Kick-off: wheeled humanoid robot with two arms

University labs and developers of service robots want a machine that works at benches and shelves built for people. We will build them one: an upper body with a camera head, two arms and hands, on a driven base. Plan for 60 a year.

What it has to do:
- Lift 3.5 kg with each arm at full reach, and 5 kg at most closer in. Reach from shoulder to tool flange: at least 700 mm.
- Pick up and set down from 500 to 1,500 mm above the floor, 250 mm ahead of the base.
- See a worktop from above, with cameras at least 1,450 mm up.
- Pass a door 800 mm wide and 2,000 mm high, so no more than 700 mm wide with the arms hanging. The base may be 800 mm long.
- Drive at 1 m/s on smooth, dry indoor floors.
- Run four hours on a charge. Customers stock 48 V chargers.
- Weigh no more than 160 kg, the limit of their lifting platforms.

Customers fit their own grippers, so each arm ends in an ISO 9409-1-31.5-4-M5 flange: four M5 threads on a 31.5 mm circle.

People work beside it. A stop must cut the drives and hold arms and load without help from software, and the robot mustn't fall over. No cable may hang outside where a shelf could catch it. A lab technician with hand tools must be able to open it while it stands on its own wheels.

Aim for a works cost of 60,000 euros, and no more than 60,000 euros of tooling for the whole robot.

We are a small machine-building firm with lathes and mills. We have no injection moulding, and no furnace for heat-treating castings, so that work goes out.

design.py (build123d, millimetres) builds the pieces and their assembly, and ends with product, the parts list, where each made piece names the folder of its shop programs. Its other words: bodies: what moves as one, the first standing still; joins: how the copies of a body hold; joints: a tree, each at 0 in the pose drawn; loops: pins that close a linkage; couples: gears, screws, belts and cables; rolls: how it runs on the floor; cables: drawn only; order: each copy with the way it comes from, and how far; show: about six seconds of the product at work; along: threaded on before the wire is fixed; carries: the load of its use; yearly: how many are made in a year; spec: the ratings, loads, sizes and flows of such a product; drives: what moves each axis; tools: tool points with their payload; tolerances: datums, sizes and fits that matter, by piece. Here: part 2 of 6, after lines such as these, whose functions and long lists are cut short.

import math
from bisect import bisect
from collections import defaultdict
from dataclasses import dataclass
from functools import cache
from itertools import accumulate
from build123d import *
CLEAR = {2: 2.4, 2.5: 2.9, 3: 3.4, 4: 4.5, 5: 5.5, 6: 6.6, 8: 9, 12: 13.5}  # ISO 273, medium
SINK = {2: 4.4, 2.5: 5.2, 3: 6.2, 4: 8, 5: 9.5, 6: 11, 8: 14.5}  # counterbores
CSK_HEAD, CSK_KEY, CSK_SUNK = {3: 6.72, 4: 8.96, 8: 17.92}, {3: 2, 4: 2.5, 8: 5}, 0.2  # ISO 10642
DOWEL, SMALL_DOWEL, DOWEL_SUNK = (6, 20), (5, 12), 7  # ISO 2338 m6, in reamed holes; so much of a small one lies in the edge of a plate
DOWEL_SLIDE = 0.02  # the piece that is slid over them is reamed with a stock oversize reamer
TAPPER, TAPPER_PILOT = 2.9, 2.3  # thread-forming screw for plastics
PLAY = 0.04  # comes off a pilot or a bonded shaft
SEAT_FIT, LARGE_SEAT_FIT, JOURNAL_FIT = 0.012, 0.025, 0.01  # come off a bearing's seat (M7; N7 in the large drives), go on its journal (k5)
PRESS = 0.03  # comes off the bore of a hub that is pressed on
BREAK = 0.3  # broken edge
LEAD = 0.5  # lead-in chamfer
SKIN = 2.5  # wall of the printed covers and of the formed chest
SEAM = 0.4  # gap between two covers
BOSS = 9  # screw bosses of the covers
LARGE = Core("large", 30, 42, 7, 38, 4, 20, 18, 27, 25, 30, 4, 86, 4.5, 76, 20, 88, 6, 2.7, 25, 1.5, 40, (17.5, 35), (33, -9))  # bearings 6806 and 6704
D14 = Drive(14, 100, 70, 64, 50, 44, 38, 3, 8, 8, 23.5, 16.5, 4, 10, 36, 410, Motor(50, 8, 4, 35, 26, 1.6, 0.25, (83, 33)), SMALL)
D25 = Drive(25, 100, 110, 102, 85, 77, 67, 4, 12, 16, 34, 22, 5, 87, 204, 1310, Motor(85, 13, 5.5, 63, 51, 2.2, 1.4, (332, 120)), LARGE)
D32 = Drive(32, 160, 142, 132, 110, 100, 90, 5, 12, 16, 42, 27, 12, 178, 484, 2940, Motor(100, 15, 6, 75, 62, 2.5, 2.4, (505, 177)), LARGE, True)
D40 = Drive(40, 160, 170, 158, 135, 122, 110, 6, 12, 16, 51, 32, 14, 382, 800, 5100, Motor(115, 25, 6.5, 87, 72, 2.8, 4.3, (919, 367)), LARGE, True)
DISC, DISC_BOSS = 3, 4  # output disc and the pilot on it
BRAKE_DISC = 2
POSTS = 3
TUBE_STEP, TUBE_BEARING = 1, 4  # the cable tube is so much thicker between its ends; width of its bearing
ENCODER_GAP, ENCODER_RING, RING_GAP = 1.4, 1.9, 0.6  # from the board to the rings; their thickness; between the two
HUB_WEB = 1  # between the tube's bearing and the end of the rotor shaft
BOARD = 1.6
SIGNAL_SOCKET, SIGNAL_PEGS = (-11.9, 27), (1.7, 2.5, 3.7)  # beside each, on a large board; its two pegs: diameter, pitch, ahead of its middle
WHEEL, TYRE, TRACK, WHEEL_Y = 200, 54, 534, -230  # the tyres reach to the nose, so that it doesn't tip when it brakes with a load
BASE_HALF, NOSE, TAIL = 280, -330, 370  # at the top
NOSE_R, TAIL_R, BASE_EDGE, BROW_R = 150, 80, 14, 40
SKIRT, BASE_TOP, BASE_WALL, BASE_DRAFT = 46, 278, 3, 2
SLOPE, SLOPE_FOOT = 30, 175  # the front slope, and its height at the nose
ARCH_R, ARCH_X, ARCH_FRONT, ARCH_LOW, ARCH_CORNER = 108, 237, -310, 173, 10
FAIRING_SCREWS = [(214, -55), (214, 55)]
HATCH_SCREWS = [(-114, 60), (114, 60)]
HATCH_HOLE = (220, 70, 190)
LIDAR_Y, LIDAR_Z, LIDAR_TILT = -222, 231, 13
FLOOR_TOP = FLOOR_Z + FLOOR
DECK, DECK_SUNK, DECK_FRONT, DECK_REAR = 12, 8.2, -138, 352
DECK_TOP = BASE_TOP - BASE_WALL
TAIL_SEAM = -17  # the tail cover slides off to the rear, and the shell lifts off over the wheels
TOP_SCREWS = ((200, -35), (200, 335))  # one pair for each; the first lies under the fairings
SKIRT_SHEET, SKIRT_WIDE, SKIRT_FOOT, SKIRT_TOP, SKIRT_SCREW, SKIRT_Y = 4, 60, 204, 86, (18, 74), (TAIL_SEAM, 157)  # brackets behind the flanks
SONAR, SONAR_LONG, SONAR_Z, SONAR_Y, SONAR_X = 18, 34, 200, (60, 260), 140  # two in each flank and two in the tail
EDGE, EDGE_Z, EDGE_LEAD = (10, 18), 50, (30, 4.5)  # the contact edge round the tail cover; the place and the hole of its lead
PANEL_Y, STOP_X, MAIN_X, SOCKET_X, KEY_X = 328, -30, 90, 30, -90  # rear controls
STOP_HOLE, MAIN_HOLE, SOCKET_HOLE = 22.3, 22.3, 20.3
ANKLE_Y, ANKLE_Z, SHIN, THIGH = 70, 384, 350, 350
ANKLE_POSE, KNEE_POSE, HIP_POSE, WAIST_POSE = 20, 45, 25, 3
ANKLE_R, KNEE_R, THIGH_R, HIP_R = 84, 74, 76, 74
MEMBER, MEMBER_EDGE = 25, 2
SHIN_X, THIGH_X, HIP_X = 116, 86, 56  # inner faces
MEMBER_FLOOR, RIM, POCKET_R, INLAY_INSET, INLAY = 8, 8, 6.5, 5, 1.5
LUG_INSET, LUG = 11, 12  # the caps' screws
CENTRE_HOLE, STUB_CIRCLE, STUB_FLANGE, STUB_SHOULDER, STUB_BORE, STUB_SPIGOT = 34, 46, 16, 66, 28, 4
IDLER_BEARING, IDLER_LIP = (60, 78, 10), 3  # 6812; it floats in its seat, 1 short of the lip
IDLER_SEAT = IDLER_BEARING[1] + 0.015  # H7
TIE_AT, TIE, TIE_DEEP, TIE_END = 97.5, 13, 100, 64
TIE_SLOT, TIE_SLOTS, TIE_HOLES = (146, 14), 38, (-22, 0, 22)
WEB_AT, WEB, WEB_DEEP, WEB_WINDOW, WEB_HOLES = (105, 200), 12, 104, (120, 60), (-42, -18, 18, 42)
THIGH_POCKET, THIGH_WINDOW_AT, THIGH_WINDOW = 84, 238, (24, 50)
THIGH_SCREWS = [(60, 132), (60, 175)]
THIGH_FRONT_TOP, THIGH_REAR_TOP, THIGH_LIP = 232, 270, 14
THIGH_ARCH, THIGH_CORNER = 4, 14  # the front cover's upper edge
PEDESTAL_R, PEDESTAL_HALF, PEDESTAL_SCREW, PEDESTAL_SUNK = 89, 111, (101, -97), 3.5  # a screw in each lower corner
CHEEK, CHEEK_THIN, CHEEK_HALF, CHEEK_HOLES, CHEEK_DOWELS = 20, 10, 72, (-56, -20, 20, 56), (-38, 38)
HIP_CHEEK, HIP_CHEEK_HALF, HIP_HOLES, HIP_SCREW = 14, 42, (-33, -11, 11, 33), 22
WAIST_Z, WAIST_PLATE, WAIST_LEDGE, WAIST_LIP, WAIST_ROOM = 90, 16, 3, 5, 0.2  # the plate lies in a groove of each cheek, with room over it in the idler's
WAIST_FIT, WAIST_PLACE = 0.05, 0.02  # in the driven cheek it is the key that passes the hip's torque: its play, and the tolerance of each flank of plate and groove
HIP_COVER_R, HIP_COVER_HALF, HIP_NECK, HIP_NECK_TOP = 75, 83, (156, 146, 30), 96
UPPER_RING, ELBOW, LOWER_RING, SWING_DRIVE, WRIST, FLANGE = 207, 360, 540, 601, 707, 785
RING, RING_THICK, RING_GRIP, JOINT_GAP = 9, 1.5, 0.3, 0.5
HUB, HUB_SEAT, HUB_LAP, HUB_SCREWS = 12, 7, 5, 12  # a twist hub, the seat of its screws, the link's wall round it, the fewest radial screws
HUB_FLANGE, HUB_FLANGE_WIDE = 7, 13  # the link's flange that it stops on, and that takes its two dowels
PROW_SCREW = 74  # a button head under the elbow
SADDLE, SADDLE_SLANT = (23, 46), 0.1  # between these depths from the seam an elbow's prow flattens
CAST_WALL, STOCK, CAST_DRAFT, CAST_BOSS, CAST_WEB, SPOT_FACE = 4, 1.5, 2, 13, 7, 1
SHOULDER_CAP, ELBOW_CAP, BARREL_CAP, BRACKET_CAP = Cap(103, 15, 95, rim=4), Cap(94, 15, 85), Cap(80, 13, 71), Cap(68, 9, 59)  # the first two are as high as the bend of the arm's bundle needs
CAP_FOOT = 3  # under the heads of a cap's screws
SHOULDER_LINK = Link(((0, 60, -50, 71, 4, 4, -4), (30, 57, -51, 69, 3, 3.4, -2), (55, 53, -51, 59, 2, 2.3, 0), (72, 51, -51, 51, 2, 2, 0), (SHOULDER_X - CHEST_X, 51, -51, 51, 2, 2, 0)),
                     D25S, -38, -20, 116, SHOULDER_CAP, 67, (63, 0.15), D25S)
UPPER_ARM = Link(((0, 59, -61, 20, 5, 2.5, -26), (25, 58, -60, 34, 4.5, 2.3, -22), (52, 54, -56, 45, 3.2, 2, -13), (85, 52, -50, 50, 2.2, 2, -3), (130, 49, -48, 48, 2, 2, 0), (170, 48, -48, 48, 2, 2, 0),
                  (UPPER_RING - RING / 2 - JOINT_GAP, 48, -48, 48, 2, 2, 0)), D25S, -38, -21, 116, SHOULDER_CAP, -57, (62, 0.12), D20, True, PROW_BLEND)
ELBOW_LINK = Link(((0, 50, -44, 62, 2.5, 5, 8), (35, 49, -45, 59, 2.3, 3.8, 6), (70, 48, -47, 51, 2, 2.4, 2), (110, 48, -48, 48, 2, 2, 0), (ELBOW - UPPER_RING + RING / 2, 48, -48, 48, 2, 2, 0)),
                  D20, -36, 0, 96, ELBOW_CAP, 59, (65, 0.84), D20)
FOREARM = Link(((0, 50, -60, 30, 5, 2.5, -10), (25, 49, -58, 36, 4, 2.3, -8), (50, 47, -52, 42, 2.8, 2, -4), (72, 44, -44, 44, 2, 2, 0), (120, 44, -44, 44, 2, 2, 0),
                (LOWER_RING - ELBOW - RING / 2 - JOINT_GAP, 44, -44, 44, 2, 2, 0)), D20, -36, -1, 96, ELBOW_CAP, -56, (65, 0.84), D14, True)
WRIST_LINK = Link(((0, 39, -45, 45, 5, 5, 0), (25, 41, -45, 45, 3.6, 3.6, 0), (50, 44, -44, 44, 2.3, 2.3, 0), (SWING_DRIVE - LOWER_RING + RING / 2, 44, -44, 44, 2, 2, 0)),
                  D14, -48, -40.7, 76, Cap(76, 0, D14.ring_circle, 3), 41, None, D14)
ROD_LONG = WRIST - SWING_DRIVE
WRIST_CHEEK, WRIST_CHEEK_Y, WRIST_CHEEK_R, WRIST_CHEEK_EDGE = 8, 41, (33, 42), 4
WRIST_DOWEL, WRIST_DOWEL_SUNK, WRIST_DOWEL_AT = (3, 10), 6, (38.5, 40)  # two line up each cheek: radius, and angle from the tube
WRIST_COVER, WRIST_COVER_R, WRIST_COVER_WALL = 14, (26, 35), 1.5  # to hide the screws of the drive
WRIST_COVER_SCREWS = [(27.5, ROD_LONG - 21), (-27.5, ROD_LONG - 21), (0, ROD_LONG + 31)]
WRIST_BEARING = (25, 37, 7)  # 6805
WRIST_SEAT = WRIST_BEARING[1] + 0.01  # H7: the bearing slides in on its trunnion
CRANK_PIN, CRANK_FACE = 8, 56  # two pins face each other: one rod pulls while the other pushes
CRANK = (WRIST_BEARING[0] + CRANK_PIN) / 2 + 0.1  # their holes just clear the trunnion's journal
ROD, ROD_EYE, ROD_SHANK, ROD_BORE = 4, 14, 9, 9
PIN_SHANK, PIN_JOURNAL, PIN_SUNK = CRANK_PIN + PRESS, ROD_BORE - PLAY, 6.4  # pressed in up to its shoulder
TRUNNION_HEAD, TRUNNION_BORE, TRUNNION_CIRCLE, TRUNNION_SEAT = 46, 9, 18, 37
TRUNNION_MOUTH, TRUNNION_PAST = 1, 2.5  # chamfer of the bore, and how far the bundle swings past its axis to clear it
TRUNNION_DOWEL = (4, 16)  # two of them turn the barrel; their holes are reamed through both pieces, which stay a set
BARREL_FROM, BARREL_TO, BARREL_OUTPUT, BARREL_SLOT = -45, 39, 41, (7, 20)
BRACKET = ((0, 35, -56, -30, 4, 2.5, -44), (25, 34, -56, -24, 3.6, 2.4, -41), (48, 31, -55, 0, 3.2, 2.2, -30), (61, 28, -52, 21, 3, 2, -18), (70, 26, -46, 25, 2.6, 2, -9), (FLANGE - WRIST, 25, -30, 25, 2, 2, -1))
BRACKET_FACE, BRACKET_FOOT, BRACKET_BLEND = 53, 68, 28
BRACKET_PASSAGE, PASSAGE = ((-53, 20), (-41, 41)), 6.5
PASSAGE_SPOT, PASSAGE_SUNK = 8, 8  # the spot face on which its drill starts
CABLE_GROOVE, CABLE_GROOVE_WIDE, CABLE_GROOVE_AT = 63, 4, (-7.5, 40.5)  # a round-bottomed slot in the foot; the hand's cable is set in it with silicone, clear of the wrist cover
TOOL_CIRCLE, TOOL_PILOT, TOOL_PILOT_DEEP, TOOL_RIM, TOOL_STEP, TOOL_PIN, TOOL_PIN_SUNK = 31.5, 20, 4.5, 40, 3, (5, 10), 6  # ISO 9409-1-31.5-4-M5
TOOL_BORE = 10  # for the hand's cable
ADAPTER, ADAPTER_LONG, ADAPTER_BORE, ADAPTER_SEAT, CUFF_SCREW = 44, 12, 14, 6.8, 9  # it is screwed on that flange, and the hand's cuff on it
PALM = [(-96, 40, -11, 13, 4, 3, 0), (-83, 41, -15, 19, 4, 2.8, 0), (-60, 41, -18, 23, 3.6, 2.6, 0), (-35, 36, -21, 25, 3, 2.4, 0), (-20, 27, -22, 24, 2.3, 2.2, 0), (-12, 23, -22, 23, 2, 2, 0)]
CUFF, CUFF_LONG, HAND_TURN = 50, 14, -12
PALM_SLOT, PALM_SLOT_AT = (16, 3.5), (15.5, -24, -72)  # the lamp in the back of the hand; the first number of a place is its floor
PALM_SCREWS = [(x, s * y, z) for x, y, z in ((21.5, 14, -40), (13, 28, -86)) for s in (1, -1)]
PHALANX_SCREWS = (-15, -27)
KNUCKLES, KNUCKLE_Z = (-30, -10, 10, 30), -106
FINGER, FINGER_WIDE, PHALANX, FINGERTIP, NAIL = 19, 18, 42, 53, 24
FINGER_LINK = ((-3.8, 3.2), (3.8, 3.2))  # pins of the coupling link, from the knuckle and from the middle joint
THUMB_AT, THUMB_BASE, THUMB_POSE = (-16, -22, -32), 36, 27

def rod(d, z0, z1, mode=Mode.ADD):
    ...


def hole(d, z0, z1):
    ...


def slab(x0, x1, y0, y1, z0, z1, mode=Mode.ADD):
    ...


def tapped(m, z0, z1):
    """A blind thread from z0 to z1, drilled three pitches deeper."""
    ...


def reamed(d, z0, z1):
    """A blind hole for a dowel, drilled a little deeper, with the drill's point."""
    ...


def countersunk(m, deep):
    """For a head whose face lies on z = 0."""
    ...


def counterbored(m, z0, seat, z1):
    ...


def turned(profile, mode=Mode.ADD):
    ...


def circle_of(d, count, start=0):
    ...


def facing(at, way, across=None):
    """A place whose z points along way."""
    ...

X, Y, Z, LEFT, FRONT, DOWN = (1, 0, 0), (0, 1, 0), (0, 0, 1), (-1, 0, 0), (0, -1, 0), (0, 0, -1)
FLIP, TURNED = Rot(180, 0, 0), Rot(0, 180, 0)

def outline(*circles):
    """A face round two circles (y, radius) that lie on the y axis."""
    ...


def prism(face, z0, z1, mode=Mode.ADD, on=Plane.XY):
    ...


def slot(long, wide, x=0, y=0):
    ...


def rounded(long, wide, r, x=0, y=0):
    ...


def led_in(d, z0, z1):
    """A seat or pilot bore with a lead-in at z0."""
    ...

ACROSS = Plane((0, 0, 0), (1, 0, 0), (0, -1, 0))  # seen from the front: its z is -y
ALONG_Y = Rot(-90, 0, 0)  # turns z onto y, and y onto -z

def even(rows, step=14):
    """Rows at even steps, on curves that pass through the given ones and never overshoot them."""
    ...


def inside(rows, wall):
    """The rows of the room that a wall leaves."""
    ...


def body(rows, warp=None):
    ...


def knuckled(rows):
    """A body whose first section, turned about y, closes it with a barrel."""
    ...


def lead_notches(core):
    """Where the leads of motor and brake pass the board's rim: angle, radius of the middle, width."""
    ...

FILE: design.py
def encoder_hub_profile(core):
    """z = 0 is the plane of the magnet tracks."""
    ring, face, seat = core.rings[1], ENCODER_RING, ENCODER_RING + TUBE_BEARING + BREAK
    top = core.post - BRAKE_DISC - ENCODER_GAP - 0.6
    return [(core.tube_bearing, face, BREAK), (ring + PLAY, face), (ring + PLAY, face - 1), (ring + 2, face - 1), (ring + 2, face + 2, BREAK), (core.hub, face + 2), (core.hub, top),
            (core.journal - PRESS, top, BREAK), (core.journal - PRESS, seat + HUB_WEB), (core.tube_bearing - 3, seat + HUB_WEB), (core.tube_bearing - 3, seat), (core.tube_bearing, seat)]


def make_encoder_hub(core):
    """On the end of the rotor shaft: it carries the motor's ring and the cable tube's bearing. A puller grips its rim."""
    with BuildPart() as hub:
        turned(encoder_hub_profile(core))
    return hub.part


def make_motor_encoder_ring(core):
    """Its magnet track lies on z = 0, round those of the output ring. The field of such narrow poles dies away within two of their widths, so neither ring reaches the other's reader."""
    with BuildPart() as ring:
        rod(core.rings[1], 0, ENCODER_RING)
        hole(core.rings[0] + 2 * RING_GAP, 0, ENCODER_RING)
    return ring.part


def make_output_encoder_ring(core):
    low, collar = ENCODER_RING - BREAK, core.tube + 1.8
    with BuildPart() as ring:
        turned([(core.tube, 0), (core.rings[0], 0), (core.rings[0], low), (collar, low), (collar, ENCODER_RING), (core.tube, ENCODER_RING)])
    return ring.part


def make_drive_board(core):
    with BuildPart() as board:
        rod(core.board, 0, BOARD)
        hole(core.tube + 1.5, 0, BOARD)
        with Locations(*circle_of(core.post_circle, POSTS)):
            hole(3.2, 0, BOARD)
        for angle, r, wide in lead_notches(core):  # it lies face down in its drive
            prism(slot(3 * wide, wide, r + wide).rotate(Axis.Z, -angle), 0, BOARD, Mode.SUBTRACT)
        if core is LARGE:
            (x, y), (peg, pitch, ahead) = SIGNAL_SOCKET, SIGNAL_PEGS
            with Locations((x, 0)), GridLocations(pitch, 2 * (y + ahead), 2, 2):
                hole(peg, 0, BOARD)
    return board.part


# ================================================================ caps and rings
def cap_screws(cap):
    return circle_of(cap.circle, 3, 90)


def dome(d, high):
    """Half the section of a flat dome with a round edge."""
    with BuildSketch(Plane.XZ) as half:
        with BuildLine():
            TangentArc((0, high), (d / 2, 0.62 * high), tangent=(1, 0))
            Polyline((d / 2, 0.62 * high), (d / 2, 0), (0, 0), (0, high))
        make_face()
        fillet(half.vertices().group_by(Axis.X)[-1].sort_by(Axis.Y)[-1], 0.55 * high)
    return half.sketch


def make_cap(cap):
    with BuildPart() as part:
        revolve(dome(cap.d, cap.high), Axis.Z)
        revolve(dome((cap.circle or cap.d) - 9, cap.high - 2), Axis.Z, mode=Mode.SUBTRACT)
        if cap.circle:
            with Locations(*cap_screws(cap)):
                counterbored(cap.screw, cap.high, CAP_FOOT, 0)
    return part.part


def make_ring(link):
    """The split blue band that springs into its groove and hides the screws of a twist joint."""
    with BuildPart() as ring:
        rod(link.tube - RING_GRIP, 0.1, RING - 0.1)
        hole(link.tube - RING_GRIP - 2 * RING_THICK, 0, RING)
        slab(-0.3, 0.3, 0, link.tube, 0, RING, Mode.SUBTRACT)
    return ring.part


# ================================================================ cast links
def relief(prow, seam, side, blend, grown=0.0):
    """What a link leaves free for its neighbour to swing in. Its floor has draft toward both sides, and a steep prow flattens to a saddle toward the outside."""
    (apex, slant), far, lean = prow, 90, math.tan(math.radians(CAST_DRAFT))
    apex, floor = apex + grown * math.hypot(1, slant), seam + side * (0.6 + grown)

    def gable(y, slant):
        return Wire.make_polygon([(x, y, z) for x, z in ((-far, apex + far * slant), (0, apex), (far, apex + far * slant), (far, -far), (-far, -far))])

    saddle = [(seam - side * y, rise) for y, rise in ((SADDLE[0], slant), (SADDLE[1], SADDLE_SLANT), (far, SADDLE_SLANT))] if slant > 0.5 else [(-side * far, slant)]
    with BuildPart() as room:
        if blend:
            for x, r in ((-far, blend[1]), (0, blend[0]), (far, blend[1])):
                y, z = floor + side * abs(x) * lean, apex + abs(x) * slant
                with BuildSketch(Plane.YZ.offset(x)) as cut:
                    Polygon((y, z), (-side * far, z), (-side * far, -far), (y, -far), align=None)
                    fillet(cut.vertices().sort_by_distance((y, z, 0))[0], r + grown)
            loft(ruled=True)
        else:
            with BuildSketch():
                Polygon((-far, floor + side * far * lean), (0, floor), (far, floor + side * far * lean), (far, -side * far), (-far, -side * far), align=None)
            extrude(amount=2 * far, both=True)
            add(Solid.make_loft([gable(*section) for section in ((side * far, slant), *saddle)], ruled=True), mode=Mode.INTERSECT)
    return room.part


def level(rows):
    """The rows with the first one put back on z = 0, so that the barrel runs on without a step."""
    return [[0, *rows[0][1:]], *rows[1:]]


def link_rows(link):
    return even([*link.rows[:-1], (link.end + STOCK, *link.rows[-1][1:])])


def cap_spots(link):
    """The screws of the cap, in the frame ALONG_Y."""
    return circle_of(link.cap.circle, 3, 90) if link.prow else link.drive.ring_holes


@cache
def link_skin(link):
    """The outside as cast."""
    with BuildPart() as skin:
        add(knuckled(link_rows(link)))
        if link.prow:
            add(relief(link.prow, link.seam, link.side, link.blend), mode=Mode.SUBTRACT)
        with Locations(ALONG_Y):
            rod(link.seam_d, link.seam - link.side * STOCK, link.seam + link.side * (3 if link.prow else 22))
            rod(link.pad, link.cap_y + link.side * STOCK, link.cap_y - link.side * 22)
    return skin.part


def mouths(link):
    """Diameters of the cored openings: at the seam, under the cap, and at the end of the tube."""
    end = max(link.tube - 2 * CAST_WALL - 2, link.twist_recess - 2 * STOCK) if link.fork else link.hub - 6
    return (link.drive.barrel if link is ELBOW_LINK else link.recess) - 2 * STOCK, link.cap.circle - 9, end


@cache
def link_core(link):
    """The room inside, with the prints that hold its core."""
    d, side, (seam_mouth, cap_mouth, end_mouth) = link.drive, link.side, mouths(link)
    rows = inside(link_rows(link), CAST_WALL)
    if link is UPPER_ARM:  # stock for the recess round the gear
        rows = [[z, min(half, seam_mouth / 2 - 0.5), *rest] for z, half, *rest in rows]
    across, web = max(2 * rows[0][1] + 3, seam_mouth + 2 * CAST_WALL + 2 * STOCK * bool(link.prow)), link.output - CAST_WEB - SPOT_FACE
    with BuildPart() as room:
        add(knuckled(level(rows)))
        if link.prow:
            add(relief(link.prow, link.seam, side, link.blend, CAST_WALL), mode=Mode.SUBTRACT)
        with Locations(ALONG_Y):
            if link.fork:  # web on the drive's output, and the bosses of the cap's screws
                hole(across, link.output + STOCK, web)
                with Locations(*cap_spots(link)):
                    hole(CAST_BOSS, link.output - 1, link.cap_y - 10)
                rod(seam_mouth, link.output + STOCK, link.seam + 24)
                rod(cap_mouth, web, link.cap_y - 24)
                rod(d.boss - 2 * STOCK, link.output + STOCK, web)
                slab(-11, 11, -d.out / 2 - 1, -across / 2 - 2, web - 2, link.output + 6)
            else:  # seat of the drive, and the rim under the cap
                hole(across, link.seam - 10, link.seat + CAST_BOSS)
                hole(link.pad - 3 if link.prow else 2 * WRIST_CHEEK_R[1], link.cap_y - 9, link.cap_y + 10)
                for y in () if link.prow else (link.seam, link.cap_y):  # walls under the wrist's cheeks
                    hole(2 * (WRIST_CHEEK_R[1] + CAST_WALL), y - CAST_WALL, y + CAST_WALL)
                rod(seam_mouth, link.seat - STOCK, link.seam - 24)
                rod(d.barrel - 2 * STOCK, link.seat - STOCK, link.seat + CAST_BOSS + 1)
                rod(cap_mouth, link.cap_y - 10, link.cap_y + 24)
        if link.fork:
            hole(link.tube + 10, link.twist_seat - CAST_BOSS, link.end + 10)
            rod(link.twist.barrel - 2 * STOCK, link.twist_seat - CAST_BOSS, link.twist_seat + STOCK)
            rod(end_mouth, link.twist_seat + STOCK, link.end + 30)
        else:
            hole(link.tube + 10, link.end - HUB - HUB_FLANGE, link.end + 10)
            rod(link.hub - 2 * HUB_FLANGE_WIDE, link.end - HUB - HUB_FLANGE, link.end - HUB + STOCK)
            rod(end_mouth, link.end - HUB + STOCK, link.end + 30)
            if link is SHOULDER_LINK:  # its prow and its flange grow together
                slab(-link.tube, link.tube, -link.tube, link.seam + 1.5 * CAST_WALL, link.prow[0], link.end - HUB - 2, Mode.SUBTRACT)
    return room.part


def hub_spots(link, d, end):
    """The radial screws of a twist joint, on a diameter d, below the link's end; each place looks outward."""
    return [p * Pos(0, 0, end - 1.5 * link.hub_screw) * Rot(0, 90, 0) for p in circle_of(d, link.hub_screws, 180 / link.hub_screws)]


def hub_screws(link):
    return hub_spots(link, link.tube - 2 * (RING_THICK * (link is not SHOULDER_LINK) + CSK_SUNK), link.end)


def hub_dowels(link):
    return circle_of(link.hub - HUB_FLANGE_WIDE, 2)


def prow_screw():
    return facing((0, FOREARM.tube / 2 - SPOT_FACE, PROW_SCREW), Y)


def cheek_dowels(y, way):
    """In a face of the wrist link; each place looks outward."""
    r, angle = WRIST_DOWEL_AT
    return [Rot(0, s * angle, 0) * facing((0, y, r), way) for s in (1, -1)]


WRIST_DOWELS = cheek_dowels(WRIST_LINK.seam, FRONT) + cheek_dowels(WRIST_LINK.cap_y, Y)


def make_link(link):
    d, side = link.drive, link.side
    with BuildPart() as part:
        add(link_skin(link))
        add(link_core(link), mode=Mode.SUBTRACT)
        hole(link.tube + 10, link.end, link.end + 10)
        with Locations(ALONG_Y):
            hole(link.seam_d + 2 if link.prow else 2 * WRIST_CHEEK_R[1] + 2, link.seam, link.seam - side * 20)
            hole(link.pad + 2 if link.prow else 2 * WRIST_CHEEK_R[1] + 2, link.cap_y, link.cap_y + side * 20)
            with Locations(*cap_spots(link)):
                tapped(link.cap.screw, link.cap_y, link.cap_y - side * 2.4 * link.cap.screw)
            if link.fork:
                hole(link.recess, link.seam, link.output)
                led_in(d.boss, link.output, link.output - CAST_WEB - SPOT_FACE)
                with Locations(*d.out_screws):
                    counterbored(d.bolt, link.output - CAST_WEB - SPOT_FACE, link.output - CAST_WEB, link.output)
            else:
                if link.seat > link.seam:
                    hole(link.recess, link.seam, link.seat)
                led_in(d.barrel, link.seat, link.seat + CAST_BOSS)
                with Locations(*d.ring_holes):
                    hole(d.bolt, link.seat, link.seat + CAST_BOSS)
        if link.fork:
            hole(link.twist_recess, link.twist_seat, link.end)
            led_in(link.twist.barrel, link.twist_seat, link.twist_seat - CAST_BOSS)
            with Locations(*link.twist.ring_holes):
                hole(link.twist.bolt, link.twist_seat - CAST_BOSS, link.twist_seat)
        else:
            seat = link.tube - 2 * RING_THICK
            led_in(link.hub, link.end, link.end - HUB)
            if link is not SHOULDER_LINK:  # seat of the blue band
                turned([(seat, link.end - RING), (seat + 20, link.end - RING), (seat + 20, link.end), (seat, link.end)], Mode.SUBTRACT)
            with Locations(*hub_screws(link)):
                countersunk(link.hub_screw, HUB_LAP + 1)
            with Locations(*hub_dowels(link)):
                hole(DOWEL[0] + DOWEL_SLIDE, link.end - HUB - HUB_FLANGE, link.end - HUB)
        if link is WRIST_LINK:
            with Locations(*WRIST_DOWELS):
                reamed(WRIST_DOWEL[0], 0, -WRIST_DOWEL_SUNK - 0.5)
        if link is FOREARM:
            with Locations(prow_screw()):
                hole(SINK[3], 0, 3)
                hole(3, -CAST_WALL - 2, 0)
    return part.part


def twist_hub_profile(link):
    d = link.twist
    return [(d.boss, 0, LEAD), (link.hub - PLAY, 0, 0.3), (link.hub - PLAY, HUB, LEAD), (d.out_circle - 12, HUB, 0.3), (d.out_circle - 12, DISC_BOSS), (d.boss, DISC_BOSS)]


def make_twist_hub(link):
    """Two dowels pass the torque on; the radial screws hold the link on it."""
    d = link.twist
    with BuildPart() as hub:
        turned(twist_hub_profile(link))
        with Locations(*d.out_screws):
            counterbored(d.bolt, HUB, HUB_SEAT, 0)
        with Locations(*[TURNED * p for p in hub_spots(link, link.hub, 0)]):
            tapped(link.hub_screw, 0, -8.5)
        with Locations(*hub_dowels(link)):
            hole(DOWEL[0], 0, HUB)
    return hub.part


# ================================================================ wrist
def wrist_outline(radii, inset=0):
    return outline((0, radii[0] - inset), (ROD_LONG, radii[1] - inset))


WRIST_CHEEK_DOWELS = [Pos(0, ROD_LONG) * Rot(0, 0, s * WRIST_DOWEL_AT[1]) * Pos(0, WRIST_DOWEL_AT[0]) for s in (-1, 1)]

def make_wrist_cheek():
    with BuildPart() as cheek:
        prism(wrist_outline(WRIST_CHEEK_R), 0, WRIST_CHEEK)
        fillet(cheek.edges().group_by(Axis.Z)[-1], WRIST_CHEEK_EDGE)
        led_in(WRIST_SEAT, WRIST_CHEEK, WRIST_CHEEK - WRIST_BEARING[2])
        hole(WRIST_BEARING[1] - 3, 0, WRIST_CHEEK)
        with Locations((0, ROD_LONG)):
            hole(D14.lip, 0, WRIST_CHEEK)
            with Locations(*D14.ring_holes):
                counterbored(3, WRIST_CHEEK, WRIST_CHEEK - 3.5, 0)
        with Locations(*WRIST_CHEEK_DOWELS):
            reamed(WRIST_DOWEL[0] + DOWEL_SLIDE, 0, WRIST_DOWEL[1] - WRIST_DOWEL_SUNK + 0.5)
        with Locations(*WRIST_COVER_SCREWS):
            hole(2.5, 0, WRIST_CHEEK)
    return cheek.part


def make_wrist_cover():
    with BuildPart() as cover:
        prism(wrist_outline(WRIST_COVER_R), 0, WRIST_COVER)
        fillet(cover.edges().group_by(Axis.Z)[-1], 3)
        prism(wrist_outline(WRIST_COVER_R, WRIST_COVER_WALL), 0, WRIST_COVER - WRIST_COVER_WALL, Mode.SUBTRACT)
        with Locations(*WRIST_COVER_SCREWS):
            rod(7.2, 0, WRIST_COVER - WRIST_COVER_WALL)
            counterbored(2.5, WRIST_COVER, WRIST_COVER - 4, 0)
    return cover.part


CRANK_SPOTS, TRUNNION_DOWELS = [Pos(s * CRANK, 0) for s in (1, -1)], circle_of(TRUNNION_CIRCLE, 2, 90)


def crank_profile():
    high = CRANK_FACE + WRIST_LINK.output
    return [(D14.boss, 0, LEAD), (D14.lip - 2, 0, 0.3), (D14.lip - 2, high, 0.3), (D14.boss, high, 0.3)]


def make_crank():
    high = CRANK_FACE + WRIST_LINK.output
    with BuildPart() as crank:
        turned(crank_profile())
        with Locations(*D14.out_holes):
            counterbored(3, high, high - 3.2, 0)
        with Locations(*CRANK_SPOTS):
            hole(CRANK_PIN, 0, high)
    return crank.part


def trunnion_profile():
    journal, face = WRIST_BEARING[0] + JOURNAL_FIT, WRIST_CHEEK_Y + WRIST_CHEEK
    return [(TRUNNION_BORE, TRUNNION_SEAT, TRUNNION_MOUTH), (journal, TRUNNION_SEAT, LEAD), (journal, face), (journal + 3.5, face), (journal + 3.5, face + 0.5), (TRUNNION_HEAD, face + 0.5, 0.3),
            (TRUNNION_HEAD, CRANK_FACE, 0.3), (TRUNNION_BORE, CRANK_FACE, TRUNNION_MOUTH)]


def make_trunnion():
    """The front one is the lower crank; the rear one passes the cable."""
    with BuildPart() as trunnion:
        turned(trunnion_profile())
        with Locations(*circle_of(TRUNNION_CIRCLE, 4, 45)):
            counterbored(3, CRANK_FACE, CRANK_FACE - 3.2, TRUNNION_SEAT)
        with Locations(*CRANK_SPOTS):
            hole(CRANK_PIN, WRIST_CHEEK_Y + WRIST_CHEEK, CRANK_FACE)
        with Locations(*TRUNNION_DOWELS):
            hole(TRUNNION_DOWEL[0], TRUNNION_SEAT, CRANK_FACE)
    return trunnion.part


def crank_pin_profile():
    return [(0, -PIN_SUNK), (PIN_SHANK, -PIN_SUNK, 0.3), (PIN_SHANK, 0), (PIN_JOURNAL, 0), (PIN_JOURNAL, ROD + 0.2), (ROD_BORE + 3, ROD + 0.2), (ROD_BORE + 3, ROD + 1.2, 0.3), (0, ROD + 1.2)]


def make_crank_pin():
    with BuildPart() as pin:
        turned(crank_pin_profile())
    return pin.part


def make_wrist_rod():
    with BuildPart() as link:
        with BuildSketch() as face:
            Rectangle(ROD_SHANK, ROD_LONG, align=(Align.CENTER, Align.MIN))
            with Locations((0, 0), (0, ROD_LONG)):
                Circle(ROD_EYE / 2)
            fillet([v for v in face.vertices() if abs(abs(v.X) - ROD_SHANK / 2) < 1e-3], ROD_SHANK)
        extrude(amount=ROD)
        with Locations((0, 0), (0, ROD_LONG)):
            hole(ROD_BORE, 0, ROD)
    return link.part


def wrist_barrel_profile():
    seat, outside = BARREL_OUTPUT + D14.z_seat, BARREL_CAP.d
    return [(BARREL_CAP.circle - 7, BARREL_FROM, 0.3), (outside, BARREL_FROM, 0.3), (outside, BARREL_TO, 3), (D14.d + 0.6, BARREL_TO, LEAD), (D14.d + 0.6, seat), (D14.barrel, seat, LEAD),
            (D14.barrel, -TRUNNION_CIRCLE / 2 - 2), (BARREL_CAP.circle - 7, -TRUNNION_CIRCLE / 2 - 2)]


def make_wrist_barrel():
    seat, wide, long = BARREL_OUTPUT + D14.z_seat, *BARREL_SLOT
    with BuildPart() as barrel:
        turned(wrist_barrel_profile())
        with Locations(*circle_of(D14.ring_circle, D14.bolts)):
            tapped(3, seat, seat - 7.5)
        with Locations(*cap_screws(BARREL_CAP)):
            tapped(2.5, BARREL_FROM, BARREL_FROM + 6)
        for way in (X, LEFT):
            with Locations(facing((0, 0, 0), way)):
                hole(WRIST_BEARING[0] + PLAY, TRUNNION_SEAT, BARREL_CAP.d)
                with Locations(*circle_of(TRUNNION_CIRCLE, 4, 45)):
                    hole(3, 20, TRUNNION_SEAT)
                with Locations(*circle_of(TRUNNION_CIRCLE, 2)):
                    hole(TRUNNION_DOWEL[0], 20, TRUNNION_SEAT)
        prism(outline((-long, wide / 2), (0, wide / 2)), -BARREL_CAP.d, BARREL_CAP.d, Mode.SUBTRACT, Plane.YZ)
    return barrel.part


def bracket_relief():
    """What the bracket leaves free round the barrel. A wide blend joins its two walls, which have draft toward both sides."""
    far, floor = 90, -BARREL_OUTPUT - 0.6
    with BuildPart() as room:
        for x in (-far, 0, far):
            draft = abs(x) * math.tan(math.radians(CAST_DRAFT))
            with BuildSketch(Plane.YZ.offset(x)) as side:
                with Locations((floor - draft, BRACKET_FOOT + draft)):
                    Rectangle(2 * far, 2 * far, align=(Align.MIN, Align.MAX))
                fillet(side.vertices().group_by(Axis.X)[0].sort_by(Axis.Y)[-1], BRACKET_BLEND)
        loft(ruled=True)
    return room.part


@cache
def bracket_skin():
    """The wrist bracket as cast. It turns about y, and the hand's flange looks up z."""
    with BuildPart() as skin:
        add(knuckled(even([*BRACKET[:-1], (BRACKET[-1][0] + STOCK, *BRACKET[-1][1:])], 8)))
        add(bracket_relief(), mode=Mode.SUBTRACT)
        with Locations(ALONG_Y):
            rod(D14.out + 4, STOCK - BARREL_OUTPUT, -BARREL_OUTPUT - 4)
            rod(BRACKET_CAP.d, -BRACKET_FACE - STOCK, -BARREL_OUTPUT - 4)
    return skin.part


TOOL_SCREWS, TOOL_PIN_AT = circle_of(TOOL_CIRCLE, 4, 45), Pos(0, TOOL_CIRCLE / 2)


def make_wrist_bracket():
    flange, (start, end) = FLANGE - WRIST, (Vector(0, *p) for p in BRACKET_PASSAGE)
    with BuildPart() as bracket:
        add(bracket_skin())
        hole(2 * CUFF, flange, flange + 10)
        led_in(TOOL_PILOT, flange, flange - TOOL_PILOT_DEEP)
        hole(TOOL_BORE, BRACKET_FOOT - 2, flange)
        with Locations(facing((0, *CABLE_GROOVE_AT), X)):
            hole(CABLE_GROOVE, -CABLE_GROOVE_WIDE / 2, CABLE_GROOVE_WIDE / 2)
        turned([(2 * CUFF, flange - TOOL_STEP), (2 * CUFF, flange), (TOOL_RIM - PLAY / 2, flange), (TOOL_RIM - PLAY / 2, flange - TOOL_STEP)], Mode.SUBTRACT)
        with Locations(*TOOL_SCREWS):
            hole(5, BRACKET_FOOT - 2, flange)
        with Locations(TOOL_PIN_AT):
            reamed(TOOL_PIN[0], flange, flange - TOOL_PIN_SUNK - 0.5)
        with Locations(ALONG_Y):
            hole(D14.out + 6, -BARREL_OUTPUT, 10 - BARREL_OUTPUT)
            hole(BRACKET_CAP.d + 2, -BRACKET_FACE, -BRACKET_FACE - 10)
            led_in(D14.boss, -BARREL_OUTPUT, -BRACKET_FACE)
            with Locations(*D14.out_holes):
                counterbored(3, -BRACKET_FACE, 5 - BRACKET_FACE, -BARREL_OUTPUT)
            with Locations(*cap_screws(BRACKET_CAP)):
                tapped(2.5, -BRACKET_FACE, 6 - BRACKET_FACE)
        with Locations(Plane(start, z_dir=end - start).location):
            hole(PASSAGE_SPOT, -PASSAGE_SUNK, PASSAGE_SUNK)
            hole(PASSAGE, PASSAGE_SUNK, (end - start).length + 12)
    return bracket.part


def cuff_spots(d, z, start=0):
    return [p * Pos(0, 0, z) * Rot(0, 90, 0) for p in circle_of(d, 4, start)]


def hand_adapter_profile():
    return [(ADAPTER_BORE, -4, BREAK), (TOOL_PILOT - PLAY, -4, LEAD), (TOOL_PILOT - PLAY, 0), (ADAPTER - PLAY, 0, BREAK), (ADAPTER - PLAY, ADAPTER_LONG, LEAD), (ADAPTER_BORE, ADAPTER_LONG, BREAK)]


def make_hand_adapter():
    with BuildPart() as adapter:
        turned(hand_adapter_profile())
        with Locations(*TOOL_SCREWS):
            counterbored(5, ADAPTER_LONG, ADAPTER_SEAT, 0)
        with Locations(TOOL_PIN_AT):
            reamed(TOOL_PIN[0] + DOWEL_SLIDE, 0, TOOL_PIN[1] - TOOL_PIN_SUNK + 0.2)
        with Locations(*cuff_spots(ADAPTER, CUFF_SCREW)):
            tapped(3, 0, -6.5)
    return adapter.part


# ================================================================ hand, a bought unit. Fingers hang down z and close toward -x
def knuckle_lug(length):
    """The lug on which a finger turns, with the pins of the finger and of its coupling link; its foot lies at z = length."""
    with BuildPart() as lug:
        with Locations(ALONG_Y):
            rod(13, -3.7, 0.3)
            rod(3, -FINGER_WIDE / 2, -3.7)
            with Locations((FINGER_LINK[0][0], -FINGER_LINK[0][1])):
                rod(2, 0.3, 2.8)
        slab(-2, 6, -3.7, 0.3, 0, length)
    return lug.part


def knuckle_places(side):
    return [Pos(0, y, KNUCKLE_Z) * Rot(0, 0, 90 - 90 * side) for y in KNUCKLES]


def make_palm(side):
    with BuildPart() as palm:
        add(Rot(0, 0, -90) * body(even(PALM, 10)))
        turned([(ADAPTER, TOOL_STEP - SEAM, LEAD), (CUFF, TOOL_STEP - SEAM, LEAD), (CUFF, -CUFF_LONG, 1.5), (0, -CUFF_LONG), (0, -ADAPTER_LONG), (ADAPTER, -ADAPTER_LONG)])
        with Locations(*cuff_spots(CUFF - 2 * CSK_SUNK, -CUFF_SCREW, -HAND_TURN)):
            countersunk(3, 3)
        hole(8, -ADAPTER_LONG - 6, -ADAPTER_LONG)  # keyed socket
        prism(slot(*PALM_SLOT, *PALM_SLOT_AT[1:]), PALM_SLOT_AT[0], CUFF, Mode.SUBTRACT, Plane.YZ)
        with Locations(*[facing(at, X) for at in PALM_SCREWS]):
            hole(3.5, 0, 10)
        with Locations(THUMB_AT):  # the thumb's socket and pivot
            hole(32, -16, 14)
            slab(-40, 14, -30, 16, -16, 14, Mode.SUBTRACT)
            rod(5, -18, 16)
        if side < 0:
            mirror(about=Plane.YZ, mode=Mode.REPLACE)
        with Locations(*knuckle_places(side)):
            add(knuckle_lug(PALM[0][0] - KNUCKLE_Z + 1))
    return palm.part


def make_thumb_base():
    """It swings about z; the thumb's knuckle lies along -x."""
    folds = [(26 - k * 0.6 - 2.5 * (k % 2), 14 + 2 * k) for k in range(10)]  # a rubber bellows over the stem, drawn as part of it
    with BuildPart() as base:
        rod(29, -15.5, 13.5)
        fillet(base.edges(), 5)
        with Locations(Rot(0, -90, 0)):
            turned([(0, 0), (26, 0), *folds, (0, folds[-1][1])])
        with Locations(thumb_knuckle()):
            add(knuckle_lug(THUMB_BASE - folds[-1][1] + 1))
        hole(5.2, -20, 20)
    return base.part


def thumb_knuckle():
    return Rot(0, 90, 0) * Pos(0, 0, -THUMB_BASE) * Rot(0, 0, 180)


def make_phalanx():
    with BuildPart() as phalanx:
        prism(outline((-PHALANX, FINGER / 2), (0, FINGER / 2)), -FINGER_WIDE / 2, FINGER_WIDE / 2, on=ACROSS)
        fillet(phalanx.edges().filter_by(Axis.Y, reverse=True), 3.5)
        slab(-7.5, 7.5, -4, 4, -PHALANX, 0, Mode.SUBTRACT)
        slab(-FINGER, FINGER, -4, 4, -7.5, FINGER, Mode.SUBTRACT)
        slab(-FINGER, FINGER, -4, 4, 7.5 - PHALANX, -PHALANX - FINGER, Mode.SUBTRACT)
        with Locations(ALONG_Y, Pos(0, 0, -PHALANX) * ALONG_Y):
            hole(3.1, -FINGER_WIDE, 0)
        with Locations(*[facing((0, way[1] * FINGER_WIDE / 2, z), way) for z in PHALANX_SCREWS for way in (Y, FRONT)]):
            hole(2.4, -0.6, 0)
    return phalanx.part


def fingertip_body():
    with BuildPart() as tip:
        prism(outline((FINGER / 2 - 1 - FINGERTIP, FINGER / 2 - 1), (-FINGER / 2 - 1, FINGER / 2)), -FINGER_WIDE / 2, FINGER_WIDE / 2, on=ACROSS)
        fillet(tip.edges().filter_by(Axis.Y, reverse=True), 5)
        with Locations(ALONG_Y):
            hole(FINGER + 0.6, -FINGER, FINGER)
    return tip.part


def make_fingertip():
    with BuildPart() as tip:
        add(fingertip_body())
        slab(-2, FINGER, -FINGER, FINGER, -FINGERTIP, NAIL - FINGERTIP, Mode.SUBTRACT)
        with Locations(ALONG_Y):
            rod(13, -3.7, 0.3)
            rod(3, -FINGER_WIDE / 2, -3.7)
            with Locations((FINGER_LINK[1][0], -FINGER_LINK[1][1])):
                rod(2, 0.3, 2.8)
        slab(-2, 6, -3.7, 0.3, 0, -FINGER / 2 - 2)
    return tip.part


def make_nail():
    with BuildPart() as nail:
        add(fingertip_body())
        slab(-2, FINGER, -FINGER, FINGER, -FINGERTIP, NAIL - FINGERTIP, Mode.INTERSECT)
    return nail.part


FINGER_LINK_LONG = math.dist(FINGER_LINK[0], (FINGER_LINK[1][0], FINGER_LINK[1][1] - PHALANX))


def make_finger_link():
    with BuildPart() as link:
        prism(outline((-FINGER_LINK_LONG, 2), (0, 2)), -2.6, -0.6, on=ACROSS)
        with Locations(ALONG_Y, Pos(0, 0, -FINGER_LINK_LONG) * ALONG_Y):
            hole(2.1, 0, 3)
    return link.part


# ================================================================ leg. Plates lie flat, inner face down, with the link along y
def member_lugs(radius, y, way):
    """The three screws of the cap at one end of a side member; way is 1 at its upper end."""
    return [Pos(0, y) * p for p in circle_of(2 * (radius - LUG_INSET), 3, 90 * way)]


def member_face(ends, inset, start=None):
    with BuildSketch() as face:
        add(outline(*[(y, r - inset) for y, r in ends]))
        if start:
            with Locations((0, start + inset)):
                Rectangle(400, 400, align=(Align.CENTER, Align.MAX), mode=Mode.SUBTRACT)
            fillet(face.vertices().group_by(Axis.Y)[0], 18 - inset)
    return face.sketch


def member_pocket(ends, lugs, start=None):
    with BuildSketch() as pocket:
        add(member_face(ends, RIM, start))
        with Locations(*[lug * Pos(20, 0) for lug in lugs]):
            SlotCenterToCenter(40, LUG, mode=Mode.SUBTRACT)
        offset(amount=-POCKET_R)
        offset(amount=POCKET_R)
    return pocket.sketch


def side_member(ends, lugs, start=None):
    """A pocketed plate with a rebate for its inlay."""
    with BuildPart() as member:
        prism(member_face(ends, 0), 0, MEMBER)
        fillet(member.edges().group_by(Axis.Z)[-1], MEMBER_EDGE)
        prism(member_face(ends, INLAY_INSET, start), MEMBER - INLAY, MEMBER, Mode.SUBTRACT)
        prism(member_pocket(ends, lugs, start), MEMBER_FLOOR, MEMBER, Mode.SUBTRACT)
        with Locations(*lugs):
            tapped(3, MEMBER - INLAY, MEMBER - INLAY - 9)
    return member.part


SHIN_ENDS, THIGH_ENDS = ((0, ANKLE_R), (SHIN, KNEE_R)), ((0, THIGH_R), (THIGH, HIP_R))
SHIN_LUGS, THIGH_LUGS = member_lugs(ANKLE_R, 0, -1) + member_lugs(KNEE_R, SHIN, 1), member_lugs(HIP_R, THIGH, 1)
THIGH_INLAY_SCREW = Pos(0, THIGH_POCKET + LUG_INSET) * Rot(0, 0, -90)


def joint_holes(d):
    """A member takes a drive on one side of the robot and a stub axle on the other."""
    hole(CENTRE_HOLE, 0, MEMBER_FLOOR)
    with Locations(*d.out_holes):
        hole(CLEAR[d.bolt], 0, MEMBER_FLOOR)
    with Locations(*circle_of(STUB_CIRCLE, 4, 45)):
        hole(CLEAR[6], 0, MEMBER_FLOOR)


def make_shin_member():
    with BuildPart() as member:
        add(side_member(SHIN_ENDS, SHIN_LUGS))
        joint_holes(D40)
        with Locations((0, SHIN)):
            joint_holes(D32)
        with Locations(*[(x, TIE_AT) for x in TIE_HOLES]):
            hole(CLEAR[6], 0, MEMBER_FLOOR)
    return member.part


def idler_seat(top):
    led_in(IDLER_SEAT, top, IDLER_LIP)
    hole(IDLER_BEARING[1] - 6, 0, top)


def make_thigh_plate(idler):
    with BuildPart() as plate:
        add(side_member(THIGH_ENDS, [*THIGH_LUGS, THIGH_INLAY_SCREW], THIGH_POCKET))
        with Locations((0, THIGH)):
            joint_holes(D32)
        prism(rounded(*THIGH_WINDOW, 11, 0, THIGH_WINDOW_AT), 0, MEMBER_FLOOR, Mode.SUBTRACT)
        with Locations(*[(x, y) for y in WEB_AT for x in WEB_HOLES]):
            hole(CLEAR[6], 0, MEMBER_FLOOR)
        with Locations(*[(0, y) for y in WEB_AT]):
            hole(DOWEL[0], 0, MEMBER_FLOOR)
        with Locations(*[(s * x, y) for x, y in THIGH_SCREWS for s in (1, -1)]):
            hole(CLEAR[3], 0, MEMBER_FLOOR)
        if idler:
            idler_seat(MEMBER)
            with Locations(*circle_of(114, 8)):  # lightening holes
                hole(22, 0, MEMBER)
        else:
            hole(D32.lip, 0, MEMBER)
            with Locations(*D32.ring_holes):
                counterbored(D32.bolt, MEMBER, CHEEK_THIN, 0)
    return plate.part


def inlay(ends, lugs, start=None):
    with BuildPart() as sheet:
        prism(member_face(ends, INLAY_INSET + 0.3, start), 0, INLAY)
        with Locations(*lugs):
            hole(CLEAR[3], 0, INLAY)
        for y, r in ends[bool(start):]:
            with Locations((0, y)):
                hole(2 * (r - LUG_INSET - 6), 0, INLAY)
    return sheet.part


def make_shin_inlay():
    return inlay(SHIN_ENDS, SHIN_LUGS)


def make_thigh_inlay():
    return inlay(THIGH_ENDS, [*THIGH_LUGS, THIGH_INLAY_SCREW], THIGH_POCKET)


def edge_spots(half, across, z, ways=(X, LEFT)):
    """Places in two opposite edges of a plate, which look outward."""
    return [facing((way[0] * half, v, z) if way[0] else (v, way[1] * half, z), way) for way in ways for v in across]


def end_threads(m, *where):
    with Locations(*edge_spots(*where)):
        tapped(m, 0, -2.4 * m)


def end_dowels(d, deep, *where):
    with Locations(*edge_spots(*where)):
        reamed(d, 0, -deep - 0.5)


def make_shin_tie():
    with BuildPart() as tie:
        with BuildSketch() as plan:
            Rectangle(2 * SHIN_X, TIE_DEEP)
            chamfer(plan.vertices(), (TIE_DEEP - TIE_END) / 2)
            with GridLocations(0, TIE_SLOTS, 1, 2):
                SlotOverall(*TIE_SLOT, mode=Mode.SUBTRACT)
        extrude(amount=TIE)
        end_threads(6, SHIN_X, TIE_HOLES, TIE / 2)
    return tie.part


WEB_DOWELS, WAIST_DOWELS = (THIGH_X, (0,), WEB / 2), (HIP_X + WAIST_LEDGE, (0,), WAIST_PLATE / 2)


def make_thigh_web():
    with BuildPart() as web:
        with BuildSketch():
            Rectangle(2 * THIGH_X, WEB_DEEP)
            RectangleRounded(*WEB_WINDOW, 14, mode=Mode.SUBTRACT)
        extrude(amount=WEB)
        end_threads(6, THIGH_X, WEB_HOLES, WEB / 2)
        end_dowels(DOWEL[0], DOWEL[1] - MEMBER_FLOOR, *WEB_DOWELS)
    return web.part


def spacer_thick(d):
    return SHIN_X - THIGH_X + d.z_ring


def spacer_profile(d):
    top = spacer_thick(d)
    return [(d.boss, 0, LEAD), (d.out, 0, LEAD), (d.out, top, LEAD), (CENTRE_HOLE - PLAY, top), (CENTRE_HOLE - PLAY, top + STUB_SPIGOT, LEAD), (d.boss, top + STUB_SPIGOT, LEAD)]


def make_output_spacer(d):
    with BuildPart() as spacer:
        turned(spacer_profile(d))
        with Locations(*d.out_holes):
            hole(CLEAR[d.bolt], 0, spacer_thick(d))
    return spacer.part


def stub_axle_profile():
    journal, wide = IDLER_BEARING[0] + JOURNAL_FIT, IDLER_BEARING[2]
    return [(STUB_BORE, -STUB_FLANGE - wide, 1), (journal, -STUB_FLANGE - wide, 1), (journal, -STUB_FLANGE), (STUB_SHOULDER - 1, -STUB_FLANGE), (STUB_SHOULDER - 1, 0, LEAD),
            (CENTRE_HOLE - PLAY, 0), (CENTRE_HOLE - PLAY, STUB_SPIGOT, LEAD), (STUB_BORE, STUB_SPIGOT, 1)]


def make_stub_axle():
    with BuildPart() as axle:
        turned(stub_axle_profile())
        with Locations(*circle_of(STUB_CIRCLE, 4, 45)):
            tapped(6, 0, -15)
    return axle.part


def keyhole(radius, half, reach):
    """A disc with a straight foot that reaches to y = reach."""
    with BuildSketch() as face:
        Circle(radius)
        with Locations((0, reach / 2)):
            Rectangle(2 * half, abs(reach))
        fillet([v for v in face.vertices() if abs(abs(v.X) - half) < 1e-3 and abs(v.Y) < abs(reach) - 1], 12)
    return face.sketch


def make_pedestal_cheek(idler):
    foot = DECK_TOP - ANKLE_Z
    with BuildPart() as cheek:
        prism(keyhole(D40.d / 2, CHEEK_HALF, foot), 0, CHEEK)
        if idler:
            idler_seat(CHEEK)
            with Locations(*circle_of(124, 8, 22.5)):  # lightening holes
                hole(24, 0, CHEEK)
        else:
            hole(D40.d + 2, CHEEK_THIN, CHEEK)
            hole(D40.lip, 0, CHEEK)
            with Locations(*D40.ring_holes):
                hole(CLEAR[D40.bolt], 0, CHEEK)
        with Locations(*[facing((x, foot, CHEEK / 2), FRONT) for x in CHEEK_HOLES]):
            tapped(8, 0, -16)
        end_dowels(DOWEL[0], DOWEL[1] - DECK, -foot, CHEEK_DOWELS, CHEEK / 2, (FRONT,))
        end_threads(3, CHEEK_HALF, PEDESTAL_SCREW[1:], PEDESTAL_SCREW[0] - THIGH_X)
    return cheek.part


def make_hip_cheek(idler):
    screws = WAIST_Z - WAIST_PLATE / 2
    with BuildPart() as cheek:
        prism(keyhole(D32.d / 2, HIP_CHEEK_HALF, WAIST_Z + WAIST_LIP), 0, HIP_CHEEK)
        slab(-D32.d, D32.d, WAIST_Z - WAIST_PLATE, WAIST_Z + (WAIST_ROOM if idler else WAIST_FIT), 0, WAIST_LEDGE, Mode.SUBTRACT)
        if idler:
            idler_seat(HIP_CHEEK)
        else:
            chamfer(cheek.edges(Select.LAST).filter_by(Axis.X).group_by(Axis.Z)[0], BREAK)
            hole(D32.lip, 0, HIP_CHEEK)
            with Locations(*D32.ring_holes):
                hole(CLEAR[D32.bolt], 0, HIP_CHEEK)
        with Locations(*[(x, screws) for x in HIP_HOLES]):
            counterbored(6, HIP_CHEEK, HIP_CHEEK - 6.2, 0)
        with Locations((HIP_SCREW, screws), (-HIP_SCREW, screws)):
            hole(3, 0, HIP_CHEEK)
        with Locations((0, screws)):
            hole(SMALL_DOWEL[0], 0, HIP_CHEEK)
    return cheek.part


def make_waist_plate():
    """It lies as the drive's output sees it: z = 0 is its upper face."""
    with BuildPart() as plate:
        prism(rounded(2 * (HIP_X + WAIST_LEDGE), D25.out + 9, 5), 0, WAIST_PLATE)
        led_in(D25.boss, 0, WAIST_PLATE)
        hole(D25.boss + 24, DISC_BOSS, WAIST_PLATE)
        with Locations(*D25.out_holes):
            counterbored(D25.bolt, WAIST_PLATE, WAIST_PLATE - 5, 0)
        end_threads(6, HIP_X + WAIST_LEDGE, HIP_HOLES, WAIST_PLATE / 2)
        end_dowels(SMALL_DOWEL[0], DOWEL_SUNK, *WAIST_DOWELS)
    return plate.part


PEDESTAL_SCREWS = [facing((PEDESTAL_SUNK - PEDESTAL_R, PEDESTAL_SCREW[1], s * PEDESTAL_SCREW[0]), LEFT) for s in (1, -1)]
PEDESTAL_GRIP = PEDESTAL_R - PEDESTAL_SUNK - CHEEK_HALF


def make_pedestal_cover():
    """One of two equal halves. It lies with the ankle's axis along z, and covers -x."""
    foot = BASE_TOP - ANKLE_Z
    with BuildPart() as cover:
        for wall, mode in ((0, Mode.ADD), (SKIN, Mode.SUBTRACT)):
            with BuildPart(mode=mode) as hood:
                prism(outline((2 * foot, PEDESTAL_R - wall), (0, PEDESTAL_R - wall)), wall - PEDESTAL_HALF, PEDESTAL_HALF - wall)
                fillet(hood.edges().filter_by(Axis.Z, reverse=True), 4.5 - wall)
        with Locations(*PEDESTAL_SCREWS):
            rod(BOSS, -PEDESTAL_GRIP, PEDESTAL_SUNK - 1)
            counterbored(3, PEDESTAL_SUNK, 0, -PEDESTAL_GRIP)
        hole(D40.out + 2, -PEDESTAL_HALF, PEDESTAL_HALF)
        slab(-2 * PEDESTAL_R, -SEAM / 2, foot, 2 * PEDESTAL_R, -2 * PEDESTAL_HALF, 2 * PEDESTAL_HALF, Mode.INTERSECT)
    return cover.part


def thigh_notch(grown=0.0):
    """What the front cover leaves free under the hip, seen from the front."""
    half, low = THIGH_X - SKIN - 0.2 + grown, THIGH_FRONT_TOP - 2 - grown
    with BuildSketch() as face:
        with BuildLine():
            edge = ThreePointArc((low, -half), (low + THIGH_ARCH + 1, 0), (low, half))
            Polyline(edge @ 1, (THIGH, half), (THIGH, -half), edge @ 0)
        make_face()
        fillet(face.vertices().group_by(Axis.X)[0], THIGH_CORNER + grown)
    return face.sketch

def make_thigh_cover(side):
    """side -1: the front one, which wraps the knee; 1: the rear one. It lies like the thigh's plates."""
    half, top = THIGH_X - 0.2, THIGH_REAR_TOP if side > 0 else THIGH_FRONT_TOP + THIGH_CORNER + 2
    tilt = math.radians(KNEE_POSE - ANKLE_POSE)
    with BuildPart() as cover:
        prism(member_face(THIGH_ENDS, 0), -half, half)
        prism(member_face(THIGH_ENDS, SKIN), -half, half, Mode.SUBTRACT)
        with BuildSketch(Plane.XY.offset(-THIGH_X)):
            Polygon(*[(side * 0.2, 0), (side * 0.2, top), (side * 150, top), (side * 150, -150), (150 * math.tan(tilt) + side * 0.2, -150)][::-side], align=None)
        extrude(amount=2 * THIGH_X, mode=Mode.INTERSECT)
        if side > 0:
            slab(HIP_R - 1, HIP_R - THIGH_LIP / 1.5, top - SKIN, top, -half, half)
        else:
            with BuildPart():
                prism(thigh_notch(SKIN + 0.1), 1 - HIP_R, THIGH_LIP / 2 - HIP_R, on=Plane.YZ)
                slab(-THIGH, 0, 0, top, -half, half, Mode.INTERSECT)
            prism(thigh_notch(), -THIGH, 0, Mode.SUBTRACT, Plane.YZ)
        for x, y in THIGH_SCREWS:
            for s in (1, -1):
                slab(side * (x - 4.5), side * (HIP_R - 0.5), y - 4.5, y + 4.5, s * half, s * (half - 12))
                with Locations((side * x, y)):
                    hole(TAPPER_PILOT, s * half, s * (half - 10))
    return cover.part


def make_hip_cover():
    """One of two equal halves, lying like the pedestal's."""
    screws = WAIST_Z - WAIST_PLATE / 2
    with BuildPart() as cover:
        for wall, mode in ((0, Mode.ADD), (SKIN, Mode.SUBTRACT)):
            with BuildPart(mode=mode) as barrel:
                rod(2 * (HIP_COVER_R - wall), wall - HIP_COVER_HALF, HIP_COVER_HALF - wall)
                fillet(barrel.edges().filter_by(GeomType.CIRCLE), 9 - wall)
                prism(rounded(HIP_NECK[1] - 2 * wall, HIP_NECK[0] - 2 * wall, HIP_NECK[2] - wall), 0, -HIP_NECK_TOP - wall, on=Plane.XZ)
        with Locations((-HIP_SCREW, screws)):
            for s in (1, -1):
                rod(BOSS, s * (HIP_X + HIP_CHEEK), s * (HIP_NECK[0] / 2 - 1))
                counterbored(3, s * HIP_COVER_HALF, s * (HIP_X + HIP_CHEEK + 4), s * HIP_X)
        hole(D32.out + 2, -HIP_COVER_HALF, HIP_COVER_HALF)
        slab(-2 * HIP_COVER_R, -SEAM / 2, -2 * HIP_COVER_R, HIP_NECK_TOP, -2 * HIP_COVER_HALF, 2 * HIP_COVER_HALF, Mode.INTERSECT)
    return cover.part


# ================================================================ base, in the robot's own frame
SLOPE_PLANE = Plane((0, NOSE, SLOPE_FOOT), X, (0, -math.sin(math.radians(SLOPE)), math.cos(math.radians(SLOPE))))
LIDAR_AT = Pos(0, LIDAR_Y, LIDAR_Z) * Rot(LIDAR_TILT, 0, 0)
FAIRING_PLACES = [Pos(0, ANKLE_Y, BASE_TOP) * Rot(0, 0, turn) for turn in (0, 180)]
FAIRING_SPOTS = [at * Pos(*p) for at in FAIRING_PLACES for p in FAIRING_SCREWS]


def base_plan(z, grown=0.0):
    grown += (BASE_TOP - z) * math.tan(math.radians(BASE_DRAFT))
    with BuildSketch(Plane.XY.offset(z)) as plan:
        with Locations((0, (NOSE + TAIL) / 2)):
            Rectangle(2 * (BASE_HALF + grown), TAIL - NOSE + 2 * grown)
        fillet(plan.vertices().group_by(Axis.Y)[0], NOSE_R + grown)
        fillet(plan.vertices().filter_by_position(Axis.Y, TAIL - 20, TAIL + 50), TAIL_R + grown)
    return plan.sketch.face()


@cache
def base_body(wall=0.0, bottom=SKIRT):
    """The outside of the base's shell, or, less a wall, its inside."""
    with BuildPart() as solid:
        extrude(base_plan(bottom, -wall), BASE_TOP - wall - bottom, taper=BASE_DRAFT)
        split(bisect_by=SLOPE_PLANE.offset(-wall), keep=Keep.BOTTOM)
        fillet(solid.faces().sort_by(Axis.Z)[-1].edges().sort_by(Axis.Y)[0], BROW_R - wall)
        tops = solid.faces().filter_by(lambda f: f.normal_at().Z > 0.5)
        fillet([e for f in tops for e in f.edges() if sum(e in g.edges() for g in tops) == 1], BASE_EDGE - wall)
    return solid.part


def arch(grown=0.0):
    """The opening for a wheel, seen from the side."""
    r, axle = ARCH_R + grown, WHEEL / 2
    with BuildSketch() as face:
        with BuildLine():
            rear = CenterArc((WHEEL_Y, axle), r, 0, 90)
            front = TangentArc(rear @ 1, (ARCH_FRONT, ARCH_LOW + grown), tangent=(-1, 0))
            Polyline(front @ 1, (ARCH_FRONT, 0), (WHEEL_Y + r, 0), rear @ 0)
        make_face()
    return face.sketch


def arch_corner(side):
    """What is cut off the skirt's lower corner before a wheel, seen from the front."""
    with BuildSketch() as face:
        with Locations((side * ARCH_X, SKIRT)):
            Rectangle(2 * ARCH_CORNER, 2 * ARCH_CORNER)
        with Locations((side * (ARCH_X - ARCH_CORNER), SKIRT + ARCH_CORNER)):
            Circle(ARCH_CORNER, mode=Mode.SUBTRACT)
    return face.sketch


def deck_opening():
    """The tail cover's notch for the pedestal; it is open to the front."""
    return rounded(2 * (PEDESTAL_HALF - 1.5), 2 * (PEDESTAL_R + 8), 4, 0, ANKLE_Y - 10)


def hatch_opening():
    wide, start, end = HATCH_HOLE
    return rounded(wide, end - start, 12, 0, (start + end) / 2)


PANEL_HOLES = [(STOP_X, STOP_HOLE), (MAIN_X, MAIN_HOLE), (SOCKET_X, SOCKET_HOLE), (KEY_X, MAIN_HOLE)]


def skirt_x(z, wall=0.0):
    return BASE_HALF - wall + (BASE_TOP - z) * math.tan(math.radians(BASE_DRAFT))


SKIRT_PLACES = [Pos(0, y, 0) * Rot(0, 0, turn) for y in SKIRT_Y for turn in (-90, 90)]
SKIRT_SPOTS = [Pos(s * SKIRT_SCREW[0], skirt_x(SKIRT_SCREW[1]), SKIRT_SCREW[1]) * Rot(BASE_DRAFT - 90, 0, 0) for s in (1, -1)]
SKIRT_FEET = [Pos(s * SKIRT_SCREW[0], SKIRT_FOOT + 12, FLOOR_TOP) for s in (1, -1)]
SHELL_SCREWS, TAIL_SCREWS = ([at * p for at in SKIRT_PLACES for p in SKIRT_SPOTS if ((at * p).position.Y > TAIL_SEAM) == rear] for rear in (False, True))
SHELL_TOP_SCREWS, TAIL_TOP_SCREWS = ([Pos(s * x, y, BASE_TOP) for s in (1, -1)] for x, y in TOP_SCREWS)


def in_skirt(turn, along, z):
    """A place on the left flank (turn -90), the tail (0) or the right flank (90), which looks outward."""
    reach = skirt_x(z) + (TAIL - BASE_HALF) * (turn == 0)
    return (Pos(0, along) if turn else Pos(along, 0)) * Rot(0, 0, turn) * Pos(0, reach, z) * Rot(BASE_DRAFT - 90, 0, 0)


SONAR_SPOTS = [in_skirt(turn, along, SONAR_Z) for turn, row in ((90, SONAR_Y), (0, (-SONAR_X, SONAR_X)), (-90, SONAR_Y[::-1])) for along in row]
EDGE_LEAD_AT = in_skirt(90, EDGE_LEAD[0], EDGE_Z + EDGE[1] / 2)
HATCH_SPOTS = [SLOPE_PLANE.location * Pos(*p) for p in HATCH_SCREWS]


def base_wall(side):
    """What lies before (-1) or behind (1) the seam."""
    with BuildPart() as wall:
        add(base_body())
        add(base_body(BASE_WALL, SKIRT - 2), mode=Mode.SUBTRACT)
        slab(-2 * BASE_HALF, 2 * BASE_HALF, TAIL_SEAM + side * SEAM / 2, side * 2 * TAIL, 0, 2 * BASE_TOP, Mode.INTERSECT)
    return wall.part
